Rack servers push a lot of air through closely packed drives and heat sinks, and the space for fans is small. A server builder needs a 60 mm axial cooling fan, with its four leads and plug, to fit the carriers that it already uses. The carrier brings its own latch and finger guard. It is plugged in and pulled out while the server runs, so the fan must bear live connection. The server sets the fan's speed and watches its pulses; if the control lead breaks, the fan must run at full speed.

The fan runs day and night in air that the drives have already warmed. A stopped fan can shut down a server, so long life and sure starting come before the last cent. This is still a middle-priced product, bought in large numbers.

The maker builds small motors and moulds its own plastics. Its moulds open straight, with slides on the outside only. Hand work is to be kept to the leads and the balancing.

| Need | Target or limit |
|---|---|
| Volume | 500,000 a year |
| Outline, without leads | 60 x 60 x 38 mm, within 0.5 mm |
| Mounting | four 4.5 mm holes on a 50 mm square, at both ends |
| Supply | 12 V DC, at most 45 W |
| Server heat carried off | at least 280 W at 15 K air rise |
| Free flow | at least 30 l/s |
| Pressure at no flow | at least 700 Pa |
| Mass | at most 140 g |
| Air at the fan | up to 60 °C |
| Life | 5 years of continuous running |
| Moulded plastics | UL 94 V-0 |
| Control | 25 kHz duty signal in, two pulses a turn out |
| Host connector | four 1.14 mm square pins, 3.96 mm pitch |

The designer's answer:

## What the air asks of a 60 mm square

Carrying 280 W at 15 K takes 280 / (1.2 x 1005 x 15) = 15.5 l/s, or 17.5 l/s in 60 °C air at 1.06 kg/m³, and that must pass through a crowded server. The pressure target therefore sets the speed. The largest wheel that leaves a wall and a running gap is 56.2 mm across. At 17,500 rpm its tips move at 51 m/s, and ½ρU² is 1.6 kPa. One row of blades can be expected to give about half of that with the flow shut off, so 700 Pa is within reach. At 13,000 rpm the same head is only 0.88 kPa, and the blades would have to deliver 80% of it.

I allow 28 W at the blades. At an expected working flow of 18 l/s and a mean blade speed of 41.6 m/s, that leaves a swirl of 28 / (0.0216 x 41.6) = 31 m/s. Much of the work would leave as spin.

## One wheel and a row of fixed vanes

Two wheels turning opposite ways would cancel the swirl. But the motor below is about 20 mm long over its coils, and two of them need 40 mm of a 38 mm fan. Plain struts would hold one motor but leave the swirl unused. I put the motor's support at the outlet and make its arms nine guide vanes.

Seven blades run ahead of nine vanes. The numbers share no factor, so the blades do not all pass vanes together. The vanes are 9 to 11 mm deep. Behind the wheel the passage widens from about 57 mm to a 62 mm circle cut flat at 57.6 mm, about 1.2 times the throat's area, which turns some speed into pressure. The tip gap is 0.55 to 0.7 mm, because the throat has moulding draft.

## A motor that fits in the hub

The hub is about 35 mm across. A motor with its rotor inside would need a fixed stator round it. With a stator as deep as this one, the air gap would fall from about 13 mm radius to 8 mm, and torque at equal gap stress to about 40%. So the magnet turns outside: a four-pole bonded neodymium ring, 29.55 x 26.7 x 16 mm, in a steel cup that also returns its flux.

The stator has four teeth and 37 sheets of 0.35 mm, thin because the field reverses at 583 Hz. Each tooth carries 11 turns of 0.63 mm wire, all in series. With an estimated 92 µWb a pole, the back voltage at full speed is 4 x 583 x 44 x 92 µWb = 9.4 V. That leaves 2.6 V for the copper, inductance and switches.

## Starting on one phase

Three phases would start from anywhere, but need six power switches on a 30.5 mm board with a hole in its middle. One phase needs four switches and one Hall latch. Its weakness is the dead point. Each stator shoe is therefore set 0.3 mm off centre, so the gap closes from about 0.74 to 0.36 mm in the clockwise direction and the rotor parks past the dead point. The Hall latch, not yet on the model's bare board, will give two pulses a turn from four poles.

## Holding the rotor at 17,500 rpm

A sintered sleeve is cheaper, but needs a rubbing face for thrust and must keep its oil for five years in hot air. I use two shielded 3 x 8 x 4 mm ball bearings, 15.5 mm apart between centres, in a brass tube.

A spring between the rotor's bush and the near inner ring is fitted at 4.5 mm from 7.7 mm free. At about 1.4 N/mm it gives 4.5 N. A retaining ring and shim take that pull to the far inner ring, so both bearings are preloaded. Air thrust, about 850 Pa x 2,480 mm² = 2.1 N, loads the same ring. The shaft is ground to 2.99 mm so that the near ring can slide.

A hard push on the hub compresses the spring. After 1.0 mm the cup's floor meets the insulator's collar, before the cup's rim crosses its 1.2 mm gap to the base.

The rotor weighs about 51 g. Balanced to G6.3, its centre lies within 3.4 µm of the axis, which gives 0.051 x 3.4 µm x 1,833² = 0.6 N. Putty goes into 14 pockets in the nose and behind a 1.3 mm ledge at the cup's rim, so both planes can be corrected without cutting.

## A plastic frame as the motor's mount

The whole motor hangs from the base's centre. A die-cast aluminium frame would stay stiffer when hot, but weighs about 1.8 times as much for the same walls and needs trimming. I choose 30% glass-filled PBT, V-0. The base's floor is 3.3 mm thick, with eight ribs of 1.8 mm running to a 15 mm boss round the tube. The estimated critical speed is about 24,000 rpm when hot, still above running speed.

## Getting four leads out

The leads pass through a notch in the base, cross the outlet and bend under a hook on the flange. The wall's edge there is rounded to 0.6 mm. The notch is 4 mm deep and cuts down one vane; I accept that loss to keep the leads inside the 38 mm depth. A post in the base enters a notch in the board, so the board's lead holes come under the opening.

## Shapes that half a million a year allow

The frame is moulded round the tube, with four slides for its waist. Vanes wrap less than 29° of their 40° pitch and blades up to 45° of 51°, so neither row overlaps and straight-opening tools can form them. What lies under a vane's tip stays solid.

The impeller is moulded over the cup and keyed through four holes. The cup is deep drawn, with generous bends, and pierced afterwards. A progressive die stamps and interlocks the sheets. The tube and bush are turned; the shaft is headed, grooved, hardened and ground. Two equal moulded insulators line the slots, which open 2.2 mm wide for winding in place.

Bearings, magnet, wire, shim, retaining ring, housing and contacts are bought.

## Order of assembly

Mould the frame round the tube and glue in the bearings. Build the stator: stack, insulators, pins, coils, then the board with its leads. Feed the leads through the base, glue the stator on the tube and lay the leads under the hook.

Press the shaft into the bush and rivet the bush into the overmoulded cup. Glue in the magnet, magnetise and balance. Drop on the spring, insert the rotor from the inlet, press it against the spring, and fit shim and ring from the other side. The label then closes the tube. Latch the contacts into the plug and run the fan.

## Check against the brief

- **Volume:** not shown; mould cavities, cycle times and cost are still to be worked out.
- **Hand work:** open; fitting the retaining ring by machine has yet to be planned.
- **Outline:** met as drawn, 60 x 60 x 38 mm, leaving 0.5 mm for moulding. The leads come out of the waist at one corner.
- **Mounting:** met, 4.5 mm holes on a 50 mm square through both flanges.
- **Power:** to be tested. Blades 28 W, copper 2.5 W, board and leads 2 W, iron 2 W: about 35 W. The rating is 39.6 W.
- **Heat carried:** to be tested; 18 l/s would carry about 320 W, or 290 W at 60 °C. The server's resistance must confirm that flow.
- **Free flow and pressure:** to be tested; about 33 l/s and 850 Pa expected.
- **Mass:** met, 125 g calculated against 140 g; the board's electronic parts must fit in the difference.
- **60 °C air and 5 years:** to be tested. Bearing grease and hot copper decide them: calculate grease life over 43,800 hours and winding temperature against class 180.
- **V-0:** specified for the frame, impeller, insulators and plug housing; the grade must hold it at the insulators' 0.8 mm walls.
- **Control and live connection:** to be tested on the finished board. Its circuit needs a default to full speed if the control lead breaks, and an inrush limiter.
- **Sure starting:** to be tested at every rest angle, once parking torque is compared with bearing drag.
- **Connector:** met for 1.14 mm pins at 3.96 mm pitch; the housing's keys and latch are still to be tested in the host's socket.

The weak spots are known. The wire carries 3.7 / 0.31 = 12 A/mm² and relies on air through the cup's eight holes. The cup's wall works near saturation, at an estimated 1.8 T. The critical speed depends on hot plastic, so it must be measured hot. The fan is not watertight.

design.py (build123d, millimetres) builds the pieces and their assembly, and ends with product, the parts list, where each made piece names the folder of its shop programs. Its other words: bodies: what moves as one, the first standing still; joins: how the copies of a body hold; joints: a tree, each at 0 in the pose drawn; flexible: thin and springy; springs: their two ends; cables: drawn only; order: each copy with the way it comes from, and how far; show: about six seconds of the product at work; set: formed after fitting; part_of: the larger machine; in_place: wound, tied or threaded where it sits; yearly: how many are made in a year; spec: the ratings, loads, sizes and flows of such a product; tools: tool points with their payload.

FILE: design.py
"""Four-wire 12 V server fan, 60 x 60 x 38, lying on its inlet face. Air moves along +z; the rotor turns clockwise seen from above."""
from functools import cache
from math import cos, radians, sin, tan

from build123d import *


DRAFT = 0.6
SLOPE, STEEP = tan(radians(DRAFT)), tan(radians(1))

# Frame: 60 mm fan standard, four M4 clearance holes in each flange
SIDE, CORNER_R, HOLE_D, HOLE_PITCH, FLANGE = 60, 4, 4.5, 50, 4
DEPTH = 38
THROAT_D, FLARE_D, OUTLET_FLATS = 57, 62, 57.6
SHROUD_D, SHROUD_WALL, FLARE_Z, INLET_FLATS = 60.4, 1.4, 25.5, 58
POCKET_RIM, POCKET_END, POCKET_DEEP, POCKET_R = 1.1, 24, 1.5, 0.4
DIMPLE_AT, DIMPLE_D, DIMPLE_DEEP = (27, 19.8), 1.6, 0.2
BASE_D, RECESS_D, RECESS_DEEP, GROOVE_W, GROOVE_DEEP = 34.5, 31.3, 0.5, 0.6, 0.3
BASE_Z, BASE_BORE, FLOOR_Z, BOSS_D, BOSS_Z, BLEND = 28, 31.8, 34.2, 15, 32.3, 0.5
RIBS, RIB_T = 8, 1.8  # with the thick floor they keep the motor's critical speed over 23,000 rpm when hot
INDEX_ANGLE, INDEX_R, INDEX_D, INDEX_PLAY = 112.5, 15.6, 2, 0.3  # a post on the base's wall and a notch in the board turn the stator to the leads
ARROW, ARROW_DEEP, ARROW_X, ARROW_Z = [(-3, -0.4), (1, -0.4), (1, -1.2), (3, 0), (1, 1.2), (1, 0.4), (-3, 0.4)], 0.3, 3.5, 34
PARTING_STEP = 0.25  # the wall under a vane or blade stands proud and drafts the other way
LEAD_ANGLE, NOTCH_DEEP, HOOK_SLOT_DEEP, HOOK_T, HOOK_LIP_R, HOOK_EDGE_R = -36, 4, 3.3, 2, 0.4, 0.6  # the leads bend over the wall's round edge and under the hook as their strain relief
NOTCH = [(9.8, -3.9), (6.7, -8.1), (11.5, -14), (24, -16.5), (25.5, -13.5), (18.7, -9.2), (16.5, -6.5)]
HOOK_SLOT = [(31, -12.7), (25, -12.7), (22, -18), (24.8, -20.4), (28.5, -14.6), (31, -14.6)]
RELIEF_Y, RELIEF_W, RELIEF_R = -16.5, 8.4, 31.5  # room for the leads under the hook
LABEL_D, LABEL_T = 29, 0.1

# Vanes and blades. A station is radius, angle of the trailing edge, angle on to the leading edge, height of that edge
VANES, VANE_LEAN, VANE_TAIL = 9, 0.1, 1.2
VANE_STATIONS = [(16, -14, 29, 29.1), (20, 11, 24, 28.4), (25, 27.5, 21, 27.6), (32, 43, 19, 26.6)]
BLADES, BLADE_LEAN, BLADE_TAIL, BLADE_FLOOR = 7, 0.45, 1.1, 10.5
BLADE_STATIONS = [(15, 0, -41, 11.5), (22, -3, -44, 11), (31, -13, -45, 10.5)]  # pitched to take 28 W at 17,500 rpm
FOIL_NOSE, FOIL_BELLY, BARB_ANGLE = 1, 0.8, 3.6

# Rotor
IMPELLER_D, HUB_D, NOSE_D, EYE_D, NOSE_Z, SHOULDER_Z, HUB_END = 56.2, 34.6, 28, 17, 1.5, 5.5, 24
PUTTY_POCKETS, PUTTY_R, PUTTY_W, PUTTY_RIB, PUTTY_DEEP = 14, 12.2, 2.4, 1, 1.6  # first balancing plane, for 1.7 g mm
PUTTY_LEDGE = 1.3  # second balancing plane, for 1.5 g mm: the cup's rim stands past the magnet and holds the putty in
KEYS, KEY_R, KEY_D, KEY_HEAD_D, KEY_HEAD = 4, 9.8, 2, 3.4, 0.8
CUP_D, CUP_T, CUP_FLAT_D, CUP_CONE, CUP_BEND, CUP_Z = 32, 1.2, 26, 5, 2.5, 4  # the wall returns the magnet's flux at 1.8 T
VENTS, VENT_R, VENT_D = 8, 6.5, 2.5
MAGNET_D, MAGNET_BORE, MAGNET_L, MAGNET_CHAMFER = CUP_D - 2 * CUP_T - 0.05, 26.7, 16, 0.2  # it seats where the cup narrows, which centres it
BUSH_D, BUSH_HEAD_D, BUSH_HEAD, BUSH_FLANGE_D, BUSH_FLANGE, BUSH_NOSE, BUSH_BORE, BUSH_CHAMFER = 6, 7, 0.6, 9, 1.5, 2.3, 2.97, 0.15
BUSH_SPIGOT_D = 5.97  # as turned; riveting swells it to fill the cup's hole
SHAFT_D, SHAFT_L, SHAFT_TIP, SHAFT_TIP_D, SHAFT_CHAMFER = 3, 32.5, 1, 2.2, 0.3
SHAFT_PLAY = 0.01  # ground within 0.002, it keeps 0.003 to 0.012 in the inner rings, so that the spring can slide them
CLIP_T, CLIP_GROOVE_D, CLIP_GROOVE_W, CLIP_LUG, CLIP_B, CLIP_GAP = 0.4, 2.8, 0.5, 1.9, 0.8, 0.8  # DIN 471
SHIM_D, SHIM_T = 6, 0.5  # DIN 988
SPRING_D, SPRING_WIRE, SPRING_COILS, SPRING_FREE = 4, 0.4, 4, 7.7  # 4.5 N, guided by the shaft, 1.5 clear of solid

# Bearings and their tube
BEARING_D, BEARING_W, INNER_RING_D, SHIELD_D, SHIELD_SET = 8, 4, 4.4, 6.8, 0.3  # 693ZZ
BALL_D, BALL_CIRCLE, BEARING_ZS = 1.6, 5.5, (13.5, 29)
TUBE_Z, TUBE_D, TUBE_HEAD_D, TUBE_SEAT_D, TUBE_LAND_D, TUBE_CHAMFER = 10, 9.96, 11, BEARING_D + 0.02, 7, 0.2  # the seats leave room for retaining compound
ANCHOR_Z, ANCHOR_W, ANCHOR_D = 34.5, 1.2, 10  # groove that the base's plastic fills

# Stator
SHEET, SHEETS, STACK_Z = 0.35, 37, 11  # coated silicon steel, for the field that reverses at 583 Hz
PEG_R, PEG_D, PEG_H, PEG_PRESS = 6.6, 1, 0.2, 0.02  # interlocks: the die presses each sheet's pegs into the pits of the next
MARK_ANGLE, MARK_D = 10, 0.8  # a notch in the bore lets the stack onto the winder's mandrel one way up only
TEETH, STATOR_D, STATOR_BORE, YOKE_R, SHOE_R, TOOTH_W, MOUTH_W, SLOT_R = 4, 25.6, 10, 7.2, 11.5, 4.5, 2.2, 0.3
SHOE_OFFSET = 0.3  # the air gap narrows clockwise, so the rotor parks past dead centre and starts that way
LINER, LINER_PLAY, LINER_L, PLATE, PLATE_D, FENCE, COLLAR, COLLAR_BORE = 0.8, 0.05, 6.3, 0.8, 24.4, 3.6, 4.8, 11.3
PIN_D, PIN_L, PIN_CHAMFER, PIN_R, PIN_PRESS, PIN_DEEP, PIN_BOSS_D, PIN_BOSS = 1.1, 6.2, 0.15, 11.4, 0.01, 1.9, 2.7, 2.7  # three wraps fit between boss and board
PIN_TEETH = 1, 2, 3  # one tooth has no pin, so the board fits one way only
WIRE, WIRE_PITCH, WIRE_BEND, TURNS, LAYER_TURNS, COIL_X, COIL_W, COIL_H = 0.63, 0.67, 0.8, 11, 3, 7.66, 7, 15.3  # 0.13 ohm, 9.4 V of back EMF at full speed
BOARD_D, BOARD_BORE, BOARD_T, BOARD_PIN_HOLE = 30.5, 11.4, 1, 1.4

# Leads of thin-wall 22 AWG: through the notch, across the outlet, under the hook, and down behind the corner
LEAD_D, LEAD_COLOURS = 1.4, ("black", "#1478b4", "#e2c466", "#c02850")  # return, speed control, speed signal, +12 V
LEAD_X, LEAD_PITCH, LEAD_HOLE = 12.3, 2.2, 0.9
LEAD_WAY = [  # middle of the four, step from one to the next, heading
    ((10.2, -7.3, 33.8), (-0.8, -1.2, 0), (0.2, -0.1, 1)),
    ((12.4, -8.9, 35.9), (-0.9, -1.2, 0), (1, -0.7, 0.1)),
    ((20, -13.5, 36), (-0.8, -1.3, 0), (1, -0.5, 0)),
    ((25, -15.9, 35.7), (-0.8, -1.2, 0), (1, -0.5, 0)),
    ((26.8, -16.9, 35.3), (-0.8, -1.2, 0), (1, -0.6, -0.4)),
    ((28, -18, 33.2), (-0.8, -1.2, 0), (0.2, -0.4, -1)),
    ((31, -30, 20), (-1.4, -0.6, -0.4), (0.2, -1, -0.9)),
    ((33, -41, 10), (-1.4, -0.8, 0), (0.2, -1, -0.9)),
    ((38, -44.5, 5), (-0.7, -1.8, 0), (1, -0.3, -0.4))]

# Plug: four-way crimp housing of 3.96 mm pitch, for 1.14 mm square pins
PLUG_AT, PLUG_ANGLE = (46.5, -47), -30
PLUG_PITCH, PLUG_L, PLUG_W, PLUG_H, PLUG_WALL, PLUG_PIN = 3.96, 13, 16.4, 6, 1, 1.14
CONTACT_L, CONTACT_W, CONTACT_H, CONTACT_T, LANCE, LANCE_L = 10, 2.6, 3.8, 0.2, 0.4, 4

SEAT_Z = DEPTH - RECESS_DEEP
STACK_END = STACK_Z + SHEETS * SHEET
STACK_MIDDLE = (STACK_Z + STACK_END) / 2
BOARD_Z = STACK_END + COLLAR
MAGNET_Z = STACK_MIDDLE - MAGNET_L / 2
CUP_END = MAGNET_Z + MAGNET_L + PUTTY_LEDGE
SPRING_Z = CUP_Z + CUP_T + BUSH_FLANGE + BUSH_NOSE
SPRING_L = BEARING_ZS[0] - SPRING_Z
SHAFT_Z = CUP_Z - BUSH_HEAD
SHIM_Z = BEARING_ZS[1] + BEARING_W
CLIP_Z = SHIM_Z + SHIM_T
GROOVE_END = CLIP_Z + CLIP_T - SHAFT_Z
LEAD_YS = [(1.5 - i) * LEAD_PITCH for i in range(4)]  # black, blue, yellow, red
CONTACT_YS = [(1.5 - i) * PLUG_PITCH for i in range(4)]
VANE = VANES, VANE_STATIONS, DEPTH, VANE_LEAN, VANE_TAIL
BLADE = BLADES, BLADE_STATIONS, HUB_END, BLADE_LEAN, BLADE_TAIL
BETWEEN_TEETH = 180 / TEETH
ON_FLOOR = (Align.CENTER, Align.CENTER, Align.MIN)
FROM_REAR = (Align.MIN, Align.CENTER, Align.MIN)


def polar(r, angle, z=0):
    return r * cos(radians(angle)), r * sin(radians(angle)), z


PIN_SPOTS = [polar(PIN_R, 360 * tooth / TEETH) for tooth in PIN_TEETH]


def turned(*profile):
    """The solid of revolution about z of an outline of (radius, z)."""
    with BuildPart() as solid:
        with BuildSketch(Plane.XZ):
            Polygon(*profile, align=None)
        revolve(axis=Axis.Z)
    return solid.part


def ring(outside, inside, length):
    with BuildPart() as part:
        Cylinder(outside / 2, length, align=ON_FLOOR)
        Hole(inside / 2)
    return part.part


def foils(count, stations, top, lean, tail, shadow=False):
    """A ring of cambered foils that end just above top; with shadow, the room under each, as far as a mould's steel rises there."""
    top += 0.5
    with BuildPart() as foil:
        for r, angle, wrap, lead in stations:
            trail = Vector(polar(r, angle))
            chord = Vector(polar(r, angle + wrap)) - trail
            c, back = chord.length, r * radians(BARB_ANGLE) * tail / VANE_TAIL
            u, v = lean * c, lead + (top - lead) / 3
            with BuildSketch(Plane(trail, x_dir=chord, z_dir=chord.cross(Vector(0, 0, 1)))):
                with BuildLine():
                    if shadow:
                        Bezier((0, top), (u, v), (c + 0.2, lead - 0.1))
                        Polyline((c + 0.2, lead - 0.1), (c + 0.4, lead - 4), (-back - 0.4, lead - 4), (-back, top), (0, top))
                    else:
                        upper = Bezier((tail / 2, top), (u + FOIL_BELLY, v + FOIL_BELLY), (c - 0.3, lead + 0.6 * FOIL_NOSE))
                        lower = Bezier((-tail / 2, top), (u - FOIL_BELLY, v - FOIL_BELLY), (c - 0.6, lead - 0.3 * FOIL_NOSE))
                        Line(upper @ 0, lower @ 0)
                        Spline(upper @ 1, (c, lead), lower @ 1, tangents=(upper % 1, -(lower % 1)))  # round nose
                make_face()
        loft()
    return [place * foil.part for place in PolarLocations(0, count)]


@cache
def frame_envelope():
    """Two square flanges and the round shroud between them. One flange is thinned where it hooks over the leads."""
    shroud, out, neck = SHROUD_D / 2, SIDE * 0.75, DEPTH - FLANGE
    neck_r = THROAT_D / 2 + SHROUD_WALL + (FLARE_D - THROAT_D) / 2 * (neck - FLARE_Z) / (DEPTH - FLARE_Z)
    thinning = (out - shroud) * 2 * SLOPE
    with BuildPart() as relief:
        with BuildSketch(Plane.YZ.offset(SIDE / 2)), Locations((RELIEF_Y, DEPTH - HOOK_T - FLANGE / 2)):
            Rectangle(RELIEF_W, FLANGE)
        extrude(amount=-RELIEF_W, taper=DRAFT)
        Cylinder(RELIEF_R, DEPTH, align=ON_FLOOR, mode=Mode.SUBTRACT)
    with BuildPart() as envelope:
        with BuildSketch():
            RectangleRounded(SIDE, SIDE, CORNER_R)
        extrude(amount=DEPTH)
        add(turned((shroud, FLANGE), (out, FLANGE - thinning), (out, neck + thinning), (neck_r, neck), (shroud, FLARE_Z)), mode=Mode.SUBTRACT)
        add(relief.part, mode=Mode.SUBTRACT)
        with BuildSketch(Plane.XZ.offset(SIDE / 2)):  # arrows for the way of the air and of the blades
            with Locations(Pos(ARROW_X, ARROW_Z) * Rot(0, 0, 90), Pos(-ARROW_X, ARROW_Z) * Rot(0, 0, 180)):
                Polygon(*ARROW, align=None)
        extrude(amount=-ARROW_DEEP, mode=Mode.SUBTRACT)
    return envelope.part


@cache
def outlet_passages():
    """The flared ways between the vanes. What lies under a vane stays solid, and shows as the barb at its tip."""
    base = BASE_D / 2
    with BuildPart() as ways:
        with BuildSketch(Plane.XY.offset(DEPTH)):
            Rectangle(OUTLET_FLATS, OUTLET_FLATS)
        extrude(amount=FLARE_Z - DEPTH, taper=DRAFT)
        add(turned((base, DEPTH), (FLARE_D / 2, DEPTH), (THROAT_D / 2, FLARE_Z), (base + (DEPTH - FLARE_Z) * STEEP, FLARE_Z)), mode=Mode.INTERSECT)
        add(foils(*VANE, shadow=True), mode=Mode.SUBTRACT)
    return ways.part


@cache
def lead_way():
    """The round-lipped slot that leaves a hook on the flange, and the notch through the base's rim and one vane."""
    face = Plane.XY.offset(DEPTH)
    with BuildPart() as wall:
        Cylinder(RELIEF_R + 0.05, DEPTH - HOOK_SLOT_DEEP, align=ON_FLOOR)
        fillet(wall.edges().sort_by(Axis.Z)[-1], HOOK_EDGE_R)
    with BuildPart() as way:
        with BuildSketch(face):
            Polygon(*HOOK_SLOT, align=None)
        extrude(amount=-HOOK_SLOT_DEEP - HOOK_EDGE_R, taper=1)
        with Locations(face):
            Cylinder(SIDE, FLANGE, align=ON_FLOOR)
        fillet(way.edges().filter_by(GeomType.LINE).filter_by_position(Axis.Z, DEPTH, DEPTH).filter_by(Plane.XY), HOOK_LIP_R)
        add(wall.part, mode=Mode.SUBTRACT)
        with BuildSketch(face):
            Polygon(*NOTCH, align=None)
        extrude(amount=-NOTCH_DEEP, taper=1)
    return way.part


def corner_pockets():
    """Eight three-cornered pockets, two beside each hole."""
    with BuildSketch() as pocket:
        Polygon((0, 0), (POCKET_END, POCKET_END), (POCKET_END, SIDE / 2 - 1), (0, SIDE / 2 - 1), align=None)
        Circle(FLARE_D / 2 + POCKET_RIM, mode=Mode.SUBTRACT)
        with Locations((HOLE_PITCH / 2, HOLE_PITCH / 2)):
            Circle(HOLE_D / 2 + POCKET_RIM, mode=Mode.SUBTRACT)
        fillet(pocket.vertices(), POCKET_R)
    pair = [pocket.face(), pocket.face().mirror(Plane.YZ)]
    return [place * face for place in PolarLocations(0, 4) for face in pair]


def outlet_face_recesses():
    """The label's recess with its groove, and seven pockets with four round pin marks; the hook takes the place of the eighth."""
    rim, deep = RECESS_D / 2, SEAT_Z - GROOVE_DEEP
    pockets = [face for face in corner_pockets() if face.center().X < HOLE_PITCH / 2 or face.center().Y > 0]
    with BuildPart() as recesses:
        add(turned((0, DEPTH), (rim, DEPTH), (rim, deep), (rim - GROOVE_W, deep), (rim - GROOVE_W, SEAT_Z), (0, SEAT_Z)))
        with BuildSketch(Plane.XY.offset(DEPTH)):
            add(pockets)
        extrude(amount=-POCKET_DEEP)
        with BuildSketch(Plane.XY.offset(DEPTH - POCKET_DEEP)):
            with PolarLocations(0, 4), Locations(DIMPLE_AT):
                Circle(DIMPLE_D / 2)
        extrude(amount=-DIMPLE_DEEP)
    return recesses.part


def base_ribs():
    """Ribs from the boss to the base's wall, two of them beside the lead notch, and the index post."""
    with BuildPart() as ribs:
        with BuildSketch(Plane.XY.offset(FLOOR_Z)), PolarLocations((BASE_BORE + BOSS_D) / 4, RIBS, LEAD_ANGLE + 180 / RIBS):
            Rectangle((BASE_BORE - BOSS_D) / 2 + RIB_T / 2, RIB_T)
        extrude(amount=BOSS_Z - FLOOR_Z, taper=1)
        with BuildSketch(Plane.XY.offset(FLOOR_Z)), Locations(polar(INDEX_R, LEAD_ANGLE + INDEX_ANGLE)):
            Circle(INDEX_D / 2)
        extrude(amount=BASE_Z - FLOOR_Z, taper=DRAFT)
    return ribs.part


@cache
def inlet_room():
    """The flared inlet, the throat, the inside of the motor base round its boss and ribs, and the inlet flange's pockets."""
    throat, pad, bore, boss = THROAT_D / 2, BASE_D / 2 + PARTING_STEP, BASE_BORE / 2, BOSS_D / 2
    with BuildPart() as room:
        with BuildSketch():
            Rectangle(INLET_FLATS, INLET_FLATS)
        extrude(amount=FLANGE, taper=DRAFT)
        Cone(FLARE_D / 2, throat, FLANGE, align=ON_FLOOR, mode=Mode.INTERSECT)
        add(turned((0, 0), (throat + DEPTH * SLOPE, 0), (throat, DEPTH), (pad + (DEPTH - BASE_Z) * STEEP, DEPTH), (pad, BASE_Z), (bore, BASE_Z),
                   (bore - 0.2, FLOOR_Z - BLEND), (bore - 0.2 - BLEND, FLOOR_Z), (boss + BLEND, FLOOR_Z), (boss, FLOOR_Z - BLEND), (boss - 0.1, BOSS_Z), (0, BOSS_Z)))
        add(base_ribs(), mode=Mode.SUBTRACT)
        with BuildSketch():
            add(corner_pockets())
        extrude(amount=POCKET_DEEP)
    return room.part


@cache
def vanes():
    """The guide vanes, ending inside the walls of base and shroud."""
    span = frame_envelope() & ring(2 * SIDE, (BASE_D + BASE_BORE) / 2, DEPTH)
    return [vane & span for vane in foils(*VANE)]


@cache
def make_frame():
    with BuildPart() as frame:
        add(frame_envelope())
        add(inlet_room(), mode=Mode.SUBTRACT)
        add(outlet_passages(), mode=Mode.SUBTRACT)
        add(vanes())
        add(outlet_face_recesses(), mode=Mode.SUBTRACT)
        add(lead_way(), mode=Mode.SUBTRACT)
        add(Pos(0, 0, TUBE_Z) * turned((0, 0), *tube_outline(), (0, SEAT_Z - TUBE_Z)), mode=Mode.SUBTRACT)
        with Locations((0, 0, DEPTH)), GridLocations(HOLE_PITCH, HOLE_PITCH, 2, 2):
            Hole(HOLE_D / 2)
    return frame.part


def tube_outline():
    """The tube's outside from its free end: the stator's seat, the shoulder, and the head with its groove."""
    seat, head, neck, c = TUBE_D / 2, TUBE_HEAD_D / 2, ANCHOR_D / 2, TUBE_CHAMFER
    shoulder, groove = STACK_END - TUBE_Z, ANCHOR_Z - TUBE_Z
    return [(seat - c, 0), (seat, c), (seat, shoulder), (head, shoulder), (head, groove), (neck, groove), (neck, groove + ANCHOR_W), (head, groove + ANCHOR_W), (head, SEAT_Z - TUBE_Z)]


def make_bearing_tube():
    length, seat, land, c = SEAT_Z - TUBE_Z, TUBE_SEAT_D / 2, TUBE_LAND_D / 2, TUBE_CHAMFER
    near, far = BEARING_ZS[0] + BEARING_W - TUBE_Z, BEARING_ZS[1] - TUBE_Z
    with BuildPart() as tube:
        with BuildSketch(Plane.XZ):
            Polygon(*tube_outline(), (seat + c, length), (seat, length - c), (seat, far), (land, far), (land, near), (seat, near), (seat, c), (seat + c, 0), align=None)
        revolve(axis=Axis.Z)
    return tube.part


def cup_form(inset, length=CUP_END - CUP_Z):
    """The solid within the cup's outer face (inset 0) or its inner face (inset one thickness)."""
    cone = Vector((CUP_D - CUP_FLAT_D) / 2, CUP_CONE).get_angle(Vector(1, 0))
    corner, wall = CUP_FLAT_D / 2 - inset * tan(radians(cone / 2)), CUP_D / 2 - inset
    with BuildPart() as form:
        with BuildSketch(Plane.XZ) as section:
            Polygon((0, inset), (corner, inset), (wall, inset + (wall - corner) * tan(radians(cone))), (wall, length), (0, length), align=None)
            fillet([v for v in section.vertices() if v.X > 0 and v.Y < length], CUP_BEND + CUP_T - inset)
        revolve(axis=Axis.Z)
    return form.part


@cache
def make_rotor_cup():
    with BuildPart() as cup:
        add(cup_form(0))
        add(cup_form(CUP_T), mode=Mode.SUBTRACT)
        Hole(BUSH_D / 2)
        with PolarLocations(VENT_R, VENTS, start_angle=180 / VENTS):
            Hole(VENT_D / 2)
        with PolarLocations(KEY_R, KEYS):
            Hole(KEY_D / 2)
    return cup.part


@cache
def blade_passages():
    """The ways between the blades, outside the hub."""
    hub, out = HUB_D / 2, IMPELLER_D / 2 + 0.3
    with BuildPart() as ways:
        add(turned((hub, BLADE_FLOOR), (hub + 0.5, BLADE_FLOOR), (out, BLADE_FLOOR - 2), (out, HUB_END), (hub - (HUB_END - BLADE_FLOOR) * STEEP, HUB_END)))
        add(foils(*BLADE, shadow=True), mode=Mode.SUBTRACT)
    return ways.part


@cache
def make_impeller():
    pad = HUB_D / 2 + PARTING_STEP
    with BuildPart() as impeller:
        add(turned((EYE_D / 2, NOSE_Z), (NOSE_D / 2, NOSE_Z), (pad, SHOULDER_Z), (pad + (HUB_END - SHOULDER_Z) * STEEP, HUB_END), (EYE_D / 2, HUB_END)))
        add(blade_passages(), mode=Mode.SUBTRACT)
        add(foils(*BLADE))
        Cylinder(IMPELLER_D / 2, HUB_END, align=ON_FLOOR, mode=Mode.INTERSECT)
        add(Pos(0, 0, CUP_Z) * cup_form(0), mode=Mode.SUBTRACT)
        with BuildSketch(Plane.XY.offset(NOSE_Z)):  # pockets for balancing putty
            Circle(PUTTY_R + PUTTY_W / 2)
            Circle(PUTTY_R - PUTTY_W / 2, mode=Mode.SUBTRACT)
            with PolarLocations(PUTTY_R, PUTTY_POCKETS):
                Rectangle(2 * PUTTY_W, PUTTY_RIB, mode=Mode.SUBTRACT)
        extrude(amount=PUTTY_DEEP, taper=5, mode=Mode.SUBTRACT)
        with Locations((0, 0, CUP_Z)), PolarLocations(KEY_R, KEYS):  # headed keys through the cup carry the torque
            Cylinder(KEY_D / 2, CUP_T, align=ON_FLOOR)
            with Locations((0, 0, CUP_T)):
                Cylinder(KEY_HEAD_D / 2, KEY_HEAD, align=ON_FLOOR)
    return impeller.part

def make_bush(riveted=True):
    """Its origin is where the spigot leaves the cup. Before riveting, the head's metal is a longer spigot."""
    hole, spigot, head, bore, flange = BUSH_D / 2, BUSH_SPIGOT_D / 2, BUSH_HEAD_D / 2, BUSH_BORE / 2, CUP_T + BUSH_FLANGE
    tail = (BUSH_HEAD * (head**2 - bore**2) + CUP_T * (hole**2 - spigot**2)) / (spigot**2 - bore**2)
    end = [(bore, -BUSH_HEAD), (head, -BUSH_HEAD), (head, 0), (hole, 0), (hole, CUP_T)] if riveted else [(bore, -tail), (spigot, -tail), (spigot, CUP_T)]
    top = flange + BUSH_NOSE
    with BuildPart() as bush:
        with BuildSketch(Plane.XZ):
            Polygon(*end, (BUSH_FLANGE_D / 2, CUP_T), (BUSH_FLANGE_D / 2, flange), (hole, flange), (hole, top), (bore + BUSH_CHAMFER, top), (bore, top - BUSH_CHAMFER), align=None)
        revolve(axis=Axis.Z)
    return bush.part


def make_shaft():
    r, groove, start = (SHAFT_D - SHAFT_PLAY) / 2, CLIP_GROOVE_D / 2, GROOVE_END - CLIP_GROOVE_W
    with BuildPart() as shaft:
        with BuildSketch(Plane.XZ):
            Polygon((0, 0), (r - SHAFT_CHAMFER / 2, 0), (r, SHAFT_CHAMFER), (r, start), (groove, start), (groove, GROOVE_END), (r, GROOVE_END),
                    (r, SHAFT_L - SHAFT_TIP), (SHAFT_TIP_D / 2, SHAFT_L), (0, SHAFT_L), align=None)
        revolve(axis=Axis.Z)
    return shaft.part


def make_magnet():
    with BuildPart() as magnet:
        Cylinder(MAGNET_D / 2, MAGNET_L, align=ON_FLOOR)
        chamfer(magnet.edges().filter_by(GeomType.CIRCLE), MAGNET_CHAMFER)
        Hole(MAGNET_BORE / 2)
    return magnet.part


def make_preload_spring():
    # the room that the coils take at their fitted length
    return ring(SPRING_D, SPRING_D - 2 * SPRING_WIRE, SPRING_L)


def make_shim():
    return ring(SHIM_D, SHAFT_D + 0.06, SHIM_T)


def make_inner_ring():
    with BuildPart() as inner:
        add(ring(INNER_RING_D, SHAFT_D, BEARING_W))
        with Locations((0, 0, BEARING_W / 2)):  # raceway
            Torus(BALL_CIRCLE / 2, BALL_D / 2 + 0.01, mode=Mode.SUBTRACT)
    return inner.part


def make_outer_ring():
    with BuildPart() as outer:
        add(ring(BEARING_D, SHIELD_D, BEARING_W))
        with Locations((0, 0, SHIELD_SET)):  # shields, with the balls between them as one ring
            add(ring(SHIELD_D, INNER_RING_D + 0.1, BEARING_W - 2 * SHIELD_SET))
        with Locations((0, 0, BEARING_W / 2)):
            Torus(BALL_CIRCLE / 2, BALL_D / 2)
    return outer.part


def make_circlip():
    inner = CLIP_GROOVE_D / 2
    with BuildPart() as clip:
        with BuildSketch():
            with Locations((0, 0.2 * CLIP_B)):
                Circle(inner + 0.8 * CLIP_B)
            with Locations((0, -0.6 * inner)):
                Rectangle(CLIP_GAP + 2 * CLIP_LUG, 2 * CLIP_LUG, align=(Align.CENTER, Align.MAX))
            Circle(inner + CLIP_LUG, mode=Mode.INTERSECT)
            Circle(inner, mode=Mode.SUBTRACT)
            Rectangle(CLIP_GAP, inner + CLIP_LUG, align=(Align.CENTER, Align.MAX), mode=Mode.SUBTRACT)
            with Locations((0, -CLIP_LUG)), GridLocations(CLIP_GAP + CLIP_LUG, 0, 2, 1):  # for the pliers
                Circle(0.5, mode=Mode.SUBTRACT)
        extrude(amount=CLIP_T)
    return clip.part


def slots(inset=0):
    """The four winding slots, made smaller all round by inset."""
    with BuildSketch() as sketch:
        Circle(SHOE_R - inset)
        Circle(YOKE_R + inset, mode=Mode.SUBTRACT)
        with PolarLocations(STATOR_D / 4, TEETH):
            Rectangle(STATOR_D / 2, TOOTH_W + 2 * inset, mode=Mode.SUBTRACT)
        fillet(sketch.vertices(), SLOT_R)
    return sketch.sketch


def slot_mouths():
    with BuildSketch() as sketch:
        with PolarLocations(SHOE_R + 0.5, TEETH, BETWEEN_TEETH):
            Rectangle(4, MOUTH_W)
    return sketch.sketch


def shoes():
    """The stator's outline: four quadrants, each a little off centre."""
    with BuildSketch() as shoe:
        with Locations((0, -SHOE_OFFSET)):
            Circle(STATOR_D / 2)
        Rectangle(STATOR_D, STATOR_D, rotation=-BETWEEN_TEETH, align=Align.MIN, mode=Mode.INTERSECT)
    with BuildSketch() as sketch:
        with PolarLocations(0, TEETH):
            add(shoe.sketch)
    return sketch.sketch


def make_lamination():
    with BuildPart() as lamination:
        with BuildSketch():
            add(shoes())
            add(slots() + slot_mouths(), mode=Mode.SUBTRACT)
            Circle(STATOR_BORE / 2, mode=Mode.SUBTRACT)
            with Locations(polar(STATOR_BORE / 2, MARK_ANGLE)):
                Circle(MARK_D / 2, mode=Mode.SUBTRACT)
        extrude(amount=SHEET)
        with PolarLocations(PEG_R, TEETH):
            Cylinder((PEG_D + PEG_PRESS) / 2, SHEET + PEG_H, align=ON_FLOOR)
            Cylinder(PEG_D / 2, PEG_H, align=ON_FLOOR, mode=Mode.SUBTRACT)
    return lamination.part


def liner_openings():
    """The room for the winding. It narrows as the liners do, so their wall stays even."""
    return extrude(Plane.XY.offset(PLATE) * slots(LINER + LINER_PLAY), -PLATE - LINER_L, taper=DRAFT)


def make_insulator():
    """Its origin is on the stack's end face: liners go down into the slots; fences, collar and pin bosses stand up."""
    fence, face, openings = SHOE_R - LINER, Plane.XY.offset(PLATE), liner_openings()
    with BuildPart() as insulator:
        Cylinder(PLATE_D / 2, PLATE, align=ON_FLOOR)
        extrude(slots(LINER_PLAY), -LINER_L, taper=DRAFT)
        add(openings, mode=Mode.SUBTRACT)
        add(turned((fence, PLATE), (fence + LINER + 0.1, PLATE), (fence + LINER + 0.05, FENCE), (fence + 0.05, FENCE)))
        with BuildSketch(face):
            Circle(COLLAR_BORE / 2 + PLATE + 0.1)
        extrude(amount=COLLAR - PLATE, taper=DRAFT)
        with Locations(PIN_SPOTS):
            Cylinder(PIN_BOSS_D / 2, PIN_BOSS, align=ON_FLOOR)
        with BuildSketch(face):
            Circle(COLLAR_BORE / 2)
            add(slot_mouths())
        extrude(amount=PLATE + LINER_L, both=True, taper=-DRAFT, mode=Mode.SUBTRACT)
        with Locations((0, 0, PIN_BOSS)), Locations(PIN_SPOTS):
            Hole((PIN_D - PIN_PRESS) / 2, PIN_DEEP)
            Cylinder(PIN_BOSS_D / 2 + 0.2, FENCE, align=ON_FLOOR, mode=Mode.SUBTRACT)  # room for the wraps
        with PolarLocations(PEG_R, TEETH):  # room for the last sheet's pegs
            Hole(PEG_D / 2 + 0.2, 2 * PEG_H)
    return insulator.part


def coil_corners(hand):
    """The turns round a tooth that lies along z, to and fro in layers that follow the slot inward. Both ends lie on the board's side, -x."""
    corners = [(WIRE_BEND - COIL_H / 2, -hand * COIL_W / 2, 0)]
    for turn in range(TURNS):
        layer, step = divmod(turn, LAYER_TURNS)
        x, y = COIL_H / 2 + layer * WIRE_PITCH, hand * (COIL_W / 2 + layer * WIRE_PITCH)
        z, on = [((LAYER_TURNS - k if layer % 2 else k) - layer / 2) * WIRE_PITCH for k in (step, step + 1)]
        corners += [(x, -y, z), (x, y, on), (-x, y, on), (-x, -y, on)]
    return corners[:-1]


def make_coil(hand=1):
    with BuildPart() as coil:
        with BuildLine() as path:
            FilletPolyline(coil_corners(hand), radius=WIRE_BEND)
        with BuildSketch(Plane(coil_corners(hand)[0], z_dir=(1, 0, 0))):
            Circle(WIRE / 2)
        sweep(path=path.wire())
    return coil.part


def make_reverse_coil():
    return make_coil(hand=-1)


def make_terminal_pin():
    with BuildPart() as pin:
        Cylinder(PIN_D / 2, PIN_L, align=ON_FLOOR)
        chamfer(pin.edges().filter_by(GeomType.CIRCLE), PIN_CHAMFER)
    return pin.part


def make_driver_board():
    with BuildPart() as board:
        add(ring(BOARD_D, BOARD_BORE, BOARD_T))
        with Locations(polar(INDEX_R, INDEX_ANGLE)):
            Hole((INDEX_D + INDEX_PLAY) / 2)
        with Locations(PIN_SPOTS):
            Hole(BOARD_PIN_HOLE / 2)
        with Locations(*[(LEAD_X, y) for y in LEAD_YS]):
            Hole(LEAD_HOLE / 2)
    return board.part


def make_label():
    with BuildPart() as label:
        Cylinder(LABEL_D / 2, LABEL_T, align=ON_FLOOR)
    return label.part


def make_plug_housing():
    """The leads enter at x = 0, the host's pins at the far end."""
    with BuildPart() as plug:
        Box(PLUG_L, PLUG_W, PLUG_H, align=FROM_REAR)
        with Locations((0, 0, PLUG_H)), GridLocations(0, 3 * PLUG_PITCH, 1, 2):  # keying ribs
            Box(PLUG_L, PLUG_WALL, PLUG_WALL, align=FROM_REAR)
        with BuildSketch(Plane.XZ):  # latching ramp
            Polygon((PLUG_L - 5, PLUG_H), (PLUG_L - 1, PLUG_H), (PLUG_L - 4, PLUG_H + PLUG_WALL), align=None)
        extrude(amount=PLUG_PITCH, both=True)
        with Locations(*[(0, y, PLUG_WALL) for y in CONTACT_YS]):
            Box(PLUG_L - PLUG_WALL, CONTACT_W + 0.1, CONTACT_H + 0.1, align=FROM_REAR, mode=Mode.SUBTRACT)
            with Locations((0, 0, (CONTACT_H - PLUG_PIN) / 2 - 0.1)):
                Box(PLUG_L, PLUG_PIN + 0.2, PLUG_PIN + 0.2, align=FROM_REAR, mode=Mode.SUBTRACT)
            with Locations((PLUG_L / 2, 0, -PLUG_WALL)):  # window for the contact's lance
                Box(LANCE_L, CONTACT_W / 2 + 0.2, PLUG_WALL, align=FROM_REAR, mode=Mode.SUBTRACT)
    return plug.part


def make_plug_contact():
    """A folded channel with a sprung lance in its floor, placed as in its housing."""
    with BuildPart() as contact:
        with Locations((PLUG_L - PLUG_WALL - CONTACT_L, 0, 0)):
            Box(CONTACT_L, CONTACT_W, CONTACT_H, align=FROM_REAR)
            with Locations((0, 0, CONTACT_T)):
                Box(CONTACT_L, CONTACT_W - 2 * CONTACT_T, CONTACT_H, align=FROM_REAR, mode=Mode.SUBTRACT)
        with Locations((PLUG_L / 2, 0, 0)):
            Box(LANCE_L, CONTACT_W / 2 + 0.2, CONTACT_T, align=FROM_REAR, mode=Mode.SUBTRACT)
        with BuildSketch(Plane.XZ):
            Polygon((PLUG_L / 2, -LANCE), (PLUG_L / 2 + LANCE_L, 0), (PLUG_L / 2 + LANCE_L, CONTACT_T), (PLUG_L / 2, CONTACT_T - LANCE), align=None)
        extrude(amount=CONTACT_W / 4, both=True)
    return contact.part


STATOR = Rot(0, 0, LEAD_ANGLE)  # the board's lead holes lie under the notch
ON_TEETH = [STATOR * place * Pos(0, 0, STACK_MIDDLE) * Rot(0, 90, 0) for place in PolarLocations(COIL_X, TEETH)]
ON_BOSSES = [STATOR * Pos(x, y, STACK_END + PIN_BOSS) for x, y, _ in PIN_SPOTS]
PLUG = Pos(*PLUG_AT) * Rot(0, 0, PLUG_ANGLE)

if __name__ == "__main__":
    lamination, insulator, pin, contact = make_lamination(), make_insulator(), make_terminal_pin(), make_plug_contact()
    coil, reverse_coil, outer_ring, inner_ring = make_coil(), make_reverse_coil(), make_outer_ring(), make_inner_ring()
    assembly = Compound(children=[
        Pos(0, 0, 0) * make_frame(),  # Frame-1
        Pos(0, 0, TUBE_Z) * make_bearing_tube(),  # Bearing tube-1
        *[Pos(0, 0, z) * outer_ring for z in BEARING_ZS],  # Bearing outer ring
        *[Pos(0, 0, z) * inner_ring for z in BEARING_ZS],  # Bearing inner ring
        *[STATOR * Pos(0, 0, STACK_Z + i * SHEET) * lamination for i in range(SHEETS)],  # Lamination
        STATOR * Pos(0, 0, STACK_END) * insulator,  # Insulator-1
        STATOR * Pos(0, 0, STACK_Z) * Rot(180, 0, 0) * insulator,  # Insulator-2
        *[place * coil for place in ON_TEETH[::2]],  # Coil
        *[place * reverse_coil for place in ON_TEETH[1::2]],  # Reverse coil
        *[place * Pos(0, 0, -PIN_DEEP) * pin for place in ON_BOSSES],  # Terminal pin
        STATOR * Pos(0, 0, BOARD_Z) * make_driver_board(),  # Driver board-1
        Pos(0, 0, 0) * make_impeller(),  # Impeller-1
        Pos(0, 0, CUP_Z) * make_rotor_cup(),  # Rotor cup-1
        Pos(0, 0, CUP_Z) * make_bush(),  # Bush-1
        Pos(0, 0, SHAFT_Z) * make_shaft(),  # Shaft-1
        Pos(0, 0, MAGNET_Z) * make_magnet(),  # Magnet-1
        Pos(0, 0, SPRING_Z) * make_preload_spring(),  # Preload spring-1
        Pos(0, 0, SHIM_Z) * make_shim(),  # Shim-1
        Pos(0, 0, CLIP_Z) * make_circlip(),  # Circlip-1
        Pos(0, 0, SEAT_Z) * make_label(),  # Label-1
        PLUG * make_plug_housing(),  # Plug housing-1
        *[PLUG * Pos(0, y, PLUG_WALL) * contact for y in CONTACT_YS],  # Plug contact
    ])


def at(place, *point):
    return (place * Pos(*point)).position


def cable(d, finish, *way):
    return {"d": d, "finish": finish, "through": [["frame", list(point), list(heading)] for point, heading in way]}


def lead(i):
    """From its hole in the board to its contact in the plug."""
    run = [(Vector(middle) + Vector(step) * (i - 1.5), heading) for middle, step, heading in LEAD_WAY]
    plug = [(at(PLUG, x, CONTACT_YS[i], PLUG_WALL + CONTACT_H / 2), polar(1, PLUG_ANGLE)) for x in (-1, PLUG_L - PLUG_WALL - CONTACT_L)]
    return cable(LEAD_D, f"{LEAD_COLOURS[i]} plastic", (at(STATOR, LEAD_X, LEAD_YS[i], BOARD_Z + BOARD_T), UP), *run, *plug)


def winding_links():
    """One wire runs from pin to pin and winds the teeth in turn, each from its inner layer out, in alternate senses."""
    inner, outer = [[at(place, *coil_corners((-1) ** tooth)[end]) for tooth, place in enumerate(ON_TEETH)] for end in (0, -1)]
    _, first, last = [at(place, 0, 0, WIRE) for place in ON_BOSSES]  # wrapped round the pin and soldered
    for start, end in (first, inner[2]), (outer[2], inner[1]), (outer[1], inner[0]), (outer[0], inner[3]), (outer[3], last):
        side = Vector(start.X + end.X, start.Y + end.Y).normalized()
        middle = side * (COIL_X + WIRE) + Vector(0, 0, BOARD_Z - WIRE)
        yield cable(WIRE, "copper", (start, middle - start), (middle, end - start), (end, end - middle))


def copies(name, count):
    return [f"{name}-{i + 1}" for i in range(count)]


STACK, PINS, CONTACTS = copies("Lamination", SHEETS), copies("Terminal pin", len(PIN_TEETH)), copies("Plug contact", 4)
COILS = copies("Coil", TEETH // 2) + copies("Reverse coil", TEETH // 2)
WINDING = {"bought": "enamelled copper wire 0.63 mm, class 180, by the reel", "material": "copper", "finish": "copper", "grams": 1.6, "flexible": True}
BEARING = {"bought": "ball bearing 693ZZ, 3 x 8 x 4, shielded, bore 0/-0.005", "material": "bearing steel 100Cr6", "finish": "steel"}
UP, DOWN = [0, 0, 1], [0, 0, -1]

product = {
    "name": "Server fan 60 x 60 x 38, 12 V 3.3 A, 17,500 rpm, 70 CFM",
    "yearly": 500000,
    "pieces": {
        "Frame": {"folder": "frame", "material": "PBT-GF30 V0", "finish": "#24262a plastic"},
        "Bearing tube": {"folder": "bearing_tube", "material": "brass C360", "finish": "brass"},
        "Impeller": {"folder": "impeller", "material": "PBT-GF30 V0", "finish": "#16171a plastic"},
        "Rotor cup": {"folder": "rotor_cup", "material": "steel DC01", "finish": "zinc steel"},
        "Bush": {"folder": "bush", "material": "brass C260", "finish": "brass", "set": True},
        "Shaft": {"folder": "shaft", "material": "stainless steel 420", "finish": "stainless steel"},
        "Preload spring": {"folder": "preload_spring", "material": "spring steel", "finish": "steel"},
        "Lamination": {"folder": "lamination", "material": "electrical steel M270-35A", "finish": "steel"},
        "Insulator": {"folder": "insulator", "material": "PBT-GF30 V0", "finish": "white plastic"},
        "Terminal pin": {"folder": "terminal_pin", "material": "brass C260", "finish": "tin"},
        "Driver board": {"folder": "driver_board", "material": "FR4", "finish": "green plastic"},
        "Label": {"folder": "label", "material": "PET", "finish": "#d0d4de plastic"},
        "Bearing outer ring": {**BEARING, "grams": 0.6},
        "Bearing inner ring": {**BEARING, "grams": 0.2},
        "Magnet": {"bought": "bonded neodymium ring magnet 29.55 x 26.7 x 16, four poles, radial", "material": "bonded neodymium", "finish": "dark grey paint", "grams": 12},
        "Coil": WINDING,
        "Reverse coil": WINDING,
        "Shim": {"bought": "shim ring 3 x 6 x 0.5, steel, DIN 988", "material": "steel strip, cold rolled", "finish": "steel", "grams": 0.08},
        "Circlip": {"bought": "shaft circlip DIN 471 3 x 0.4, groove 2.8 x 0.5", "material": "spring steel", "finish": "blackened spring steel", "grams": 0.03, "flexible": True},
        "Plug housing": {"bought": "crimp plug housing, 4-way, 3.96 mm pitch, keyed", "material": "PA6 V0", "finish": "#3a3b3d plastic", "grams": 1},
        "Plug contact": {"bought": "crimp socket contact for 1.14 mm square pin, 5 A", "material": "phosphor bronze", "finish": "tin", "grams": 0.2, "flexible": True},
    },
    "bodies": {"frame": ["Frame-1"],
               "rotor": ["Impeller-1", "Rotor cup-1", "Bush-1", "Shaft-1", "Magnet-1", "Preload spring-1", "Shim-1", "Circlip-1", *copies("Bearing inner ring", 2)]},
    "joints": [{"name": "spin", "type": "hinge", "on": "frame", "moves": "rotor", "at": [0, 0, BEARING_ZS[0]], "axis": DOWN}],
    "joins": [
        ["Frame-1", "Bearing tube-1", "overmould"], ["Label-1", "Frame-1", "glue"],
        *[[outer, "Bearing tube-1", "glue"] for outer in copies("Bearing outer ring", 2)],
        *[[a, b, "press"] for a, b in zip(STACK, STACK[1:])], *[[sheet, "Bearing tube-1", "glue"] for sheet in STACK],  # the stack is glued on as one
        *[[coil, insulator, "tie"] for coil in COILS for insulator in copies("Insulator", 2)],  # wound on under tension
        *[[pin, "Insulator-1", "press"] for pin in PINS], *[[pin, "Driver board-1", "solder"] for pin in PINS],
        ["Impeller-1", "Rotor cup-1", "overmould"], ["Bush-1", "Rotor cup-1", "stake"], ["Shaft-1", "Bush-1", "press"],
        ["Magnet-1", "Rotor cup-1", "glue"], ["Circlip-1", "Shaft-1", "snap"],  # the circlip is spread with pliers and let into its groove
        *[[contact, "Plug housing-1", "snap"] for contact in CONTACTS],
    ],
    "springs": [{"copy": "Preload spring-1", "from": ["rotor", [0, 0, SPRING_Z]], "to": ["rotor", [0, 0, BEARING_ZS[0]]]}],
    "cables": [*map(lead, range(4)), *winding_links()],
    "order": [
        {"put": ["Bearing tube-1"]},
        {"put": ["Frame-1"], "from": UP, "travel": 40},  # moulded round the tube
        {"put": ["Bearing outer ring-1", "Bearing inner ring-1"], "from": DOWN, "travel": 20},
        {"put": ["Bearing outer ring-2", "Bearing inner ring-2"], "from": UP, "travel": 15},
        {"group": "stator", "steps": [
            {"put": STACK[:1]}, *[{"put": [sheet], "from": UP, "travel": 5} for sheet in STACK[1:]],  # in the blanking die
            {"put": ["Insulator-1"], "from": UP, "travel": 12}, {"put": ["Insulator-2"], "from": DOWN, "travel": 12},
            {"put": PINS, "from": UP, "travel": 8}, {"put": COILS, "in_place": "wound"}, {"put": ["Driver board-1"], "from": UP, "travel": 8}]},
        {"put": ["@stator"], "from": DOWN, "travel": 35},  # the leads are on the board by now, and go ahead of it through the notch
        {"group": "rotor", "steps": [
            {"put": ["Rotor cup-1"]}, {"put": ["Impeller-1"], "from": DOWN, "travel": 25},  # moulded over the cup
            {"group": "spindle", "steps": [{"put": ["Bush-1"]}, {"put": ["Shaft-1"], "from": UP, "travel": 10}]},  # pressed until the ram meets the bush's nose
            {"put": ["@spindle"], "from": UP, "travel": 30},  # riveted with the shaft in its bore
            {"put": ["Magnet-1"], "from": UP, "travel": 30},  # then magnetised, and the rotor balanced to G6.3 in both planes
            {"put": ["Preload spring-1"], "from": UP, "travel": 30}]},
        {"put": ["@rotor"], "from": DOWN, "travel": 40},
        {"put": ["Shim-1"], "from": UP, "travel": 10}, {"put": ["Circlip-1"], "from": UP, "travel": 10}, {"put": ["Label-1"], "from": UP, "travel": 5},
        {"group": "plug", "steps": [{"put": ["Plug housing-1"]}, {"put": CONTACTS, "from": polar(-1, PLUG_ANGLE), "travel": 15}]},
        {"put": ["@plug"], "from": UP, "travel": 10},  # the contacts are crimped on the leads before they enter the housing
    ],
    "show": [{"move": {"spin": 180}, "seconds": 1.5}, {"move": {"spin": 2160}, "seconds": 4.5, "steady": True}],
    "part_of": "rack server",
    "spec": {"volts": 12, "watts": 39.6, "grams": 125, "mates": [["Frame-1", "fan 60"]],
             "swap": {"pull": UP, "grip": "Frame-1", "tools": True},  # the bare fan; latch and finger guard belong to the server's carrier
             "air": {"in": DOWN, "watts": 320, "rise": 15},  # the server's heat that it carries off, not its own
             "amps": {"Coil-1": 3.7, "Terminal pin-2": 3.7, "Terminal pin-3": 3.7, "Plug contact-1": 3.3, "Plug contact-4": 3.3}},
}
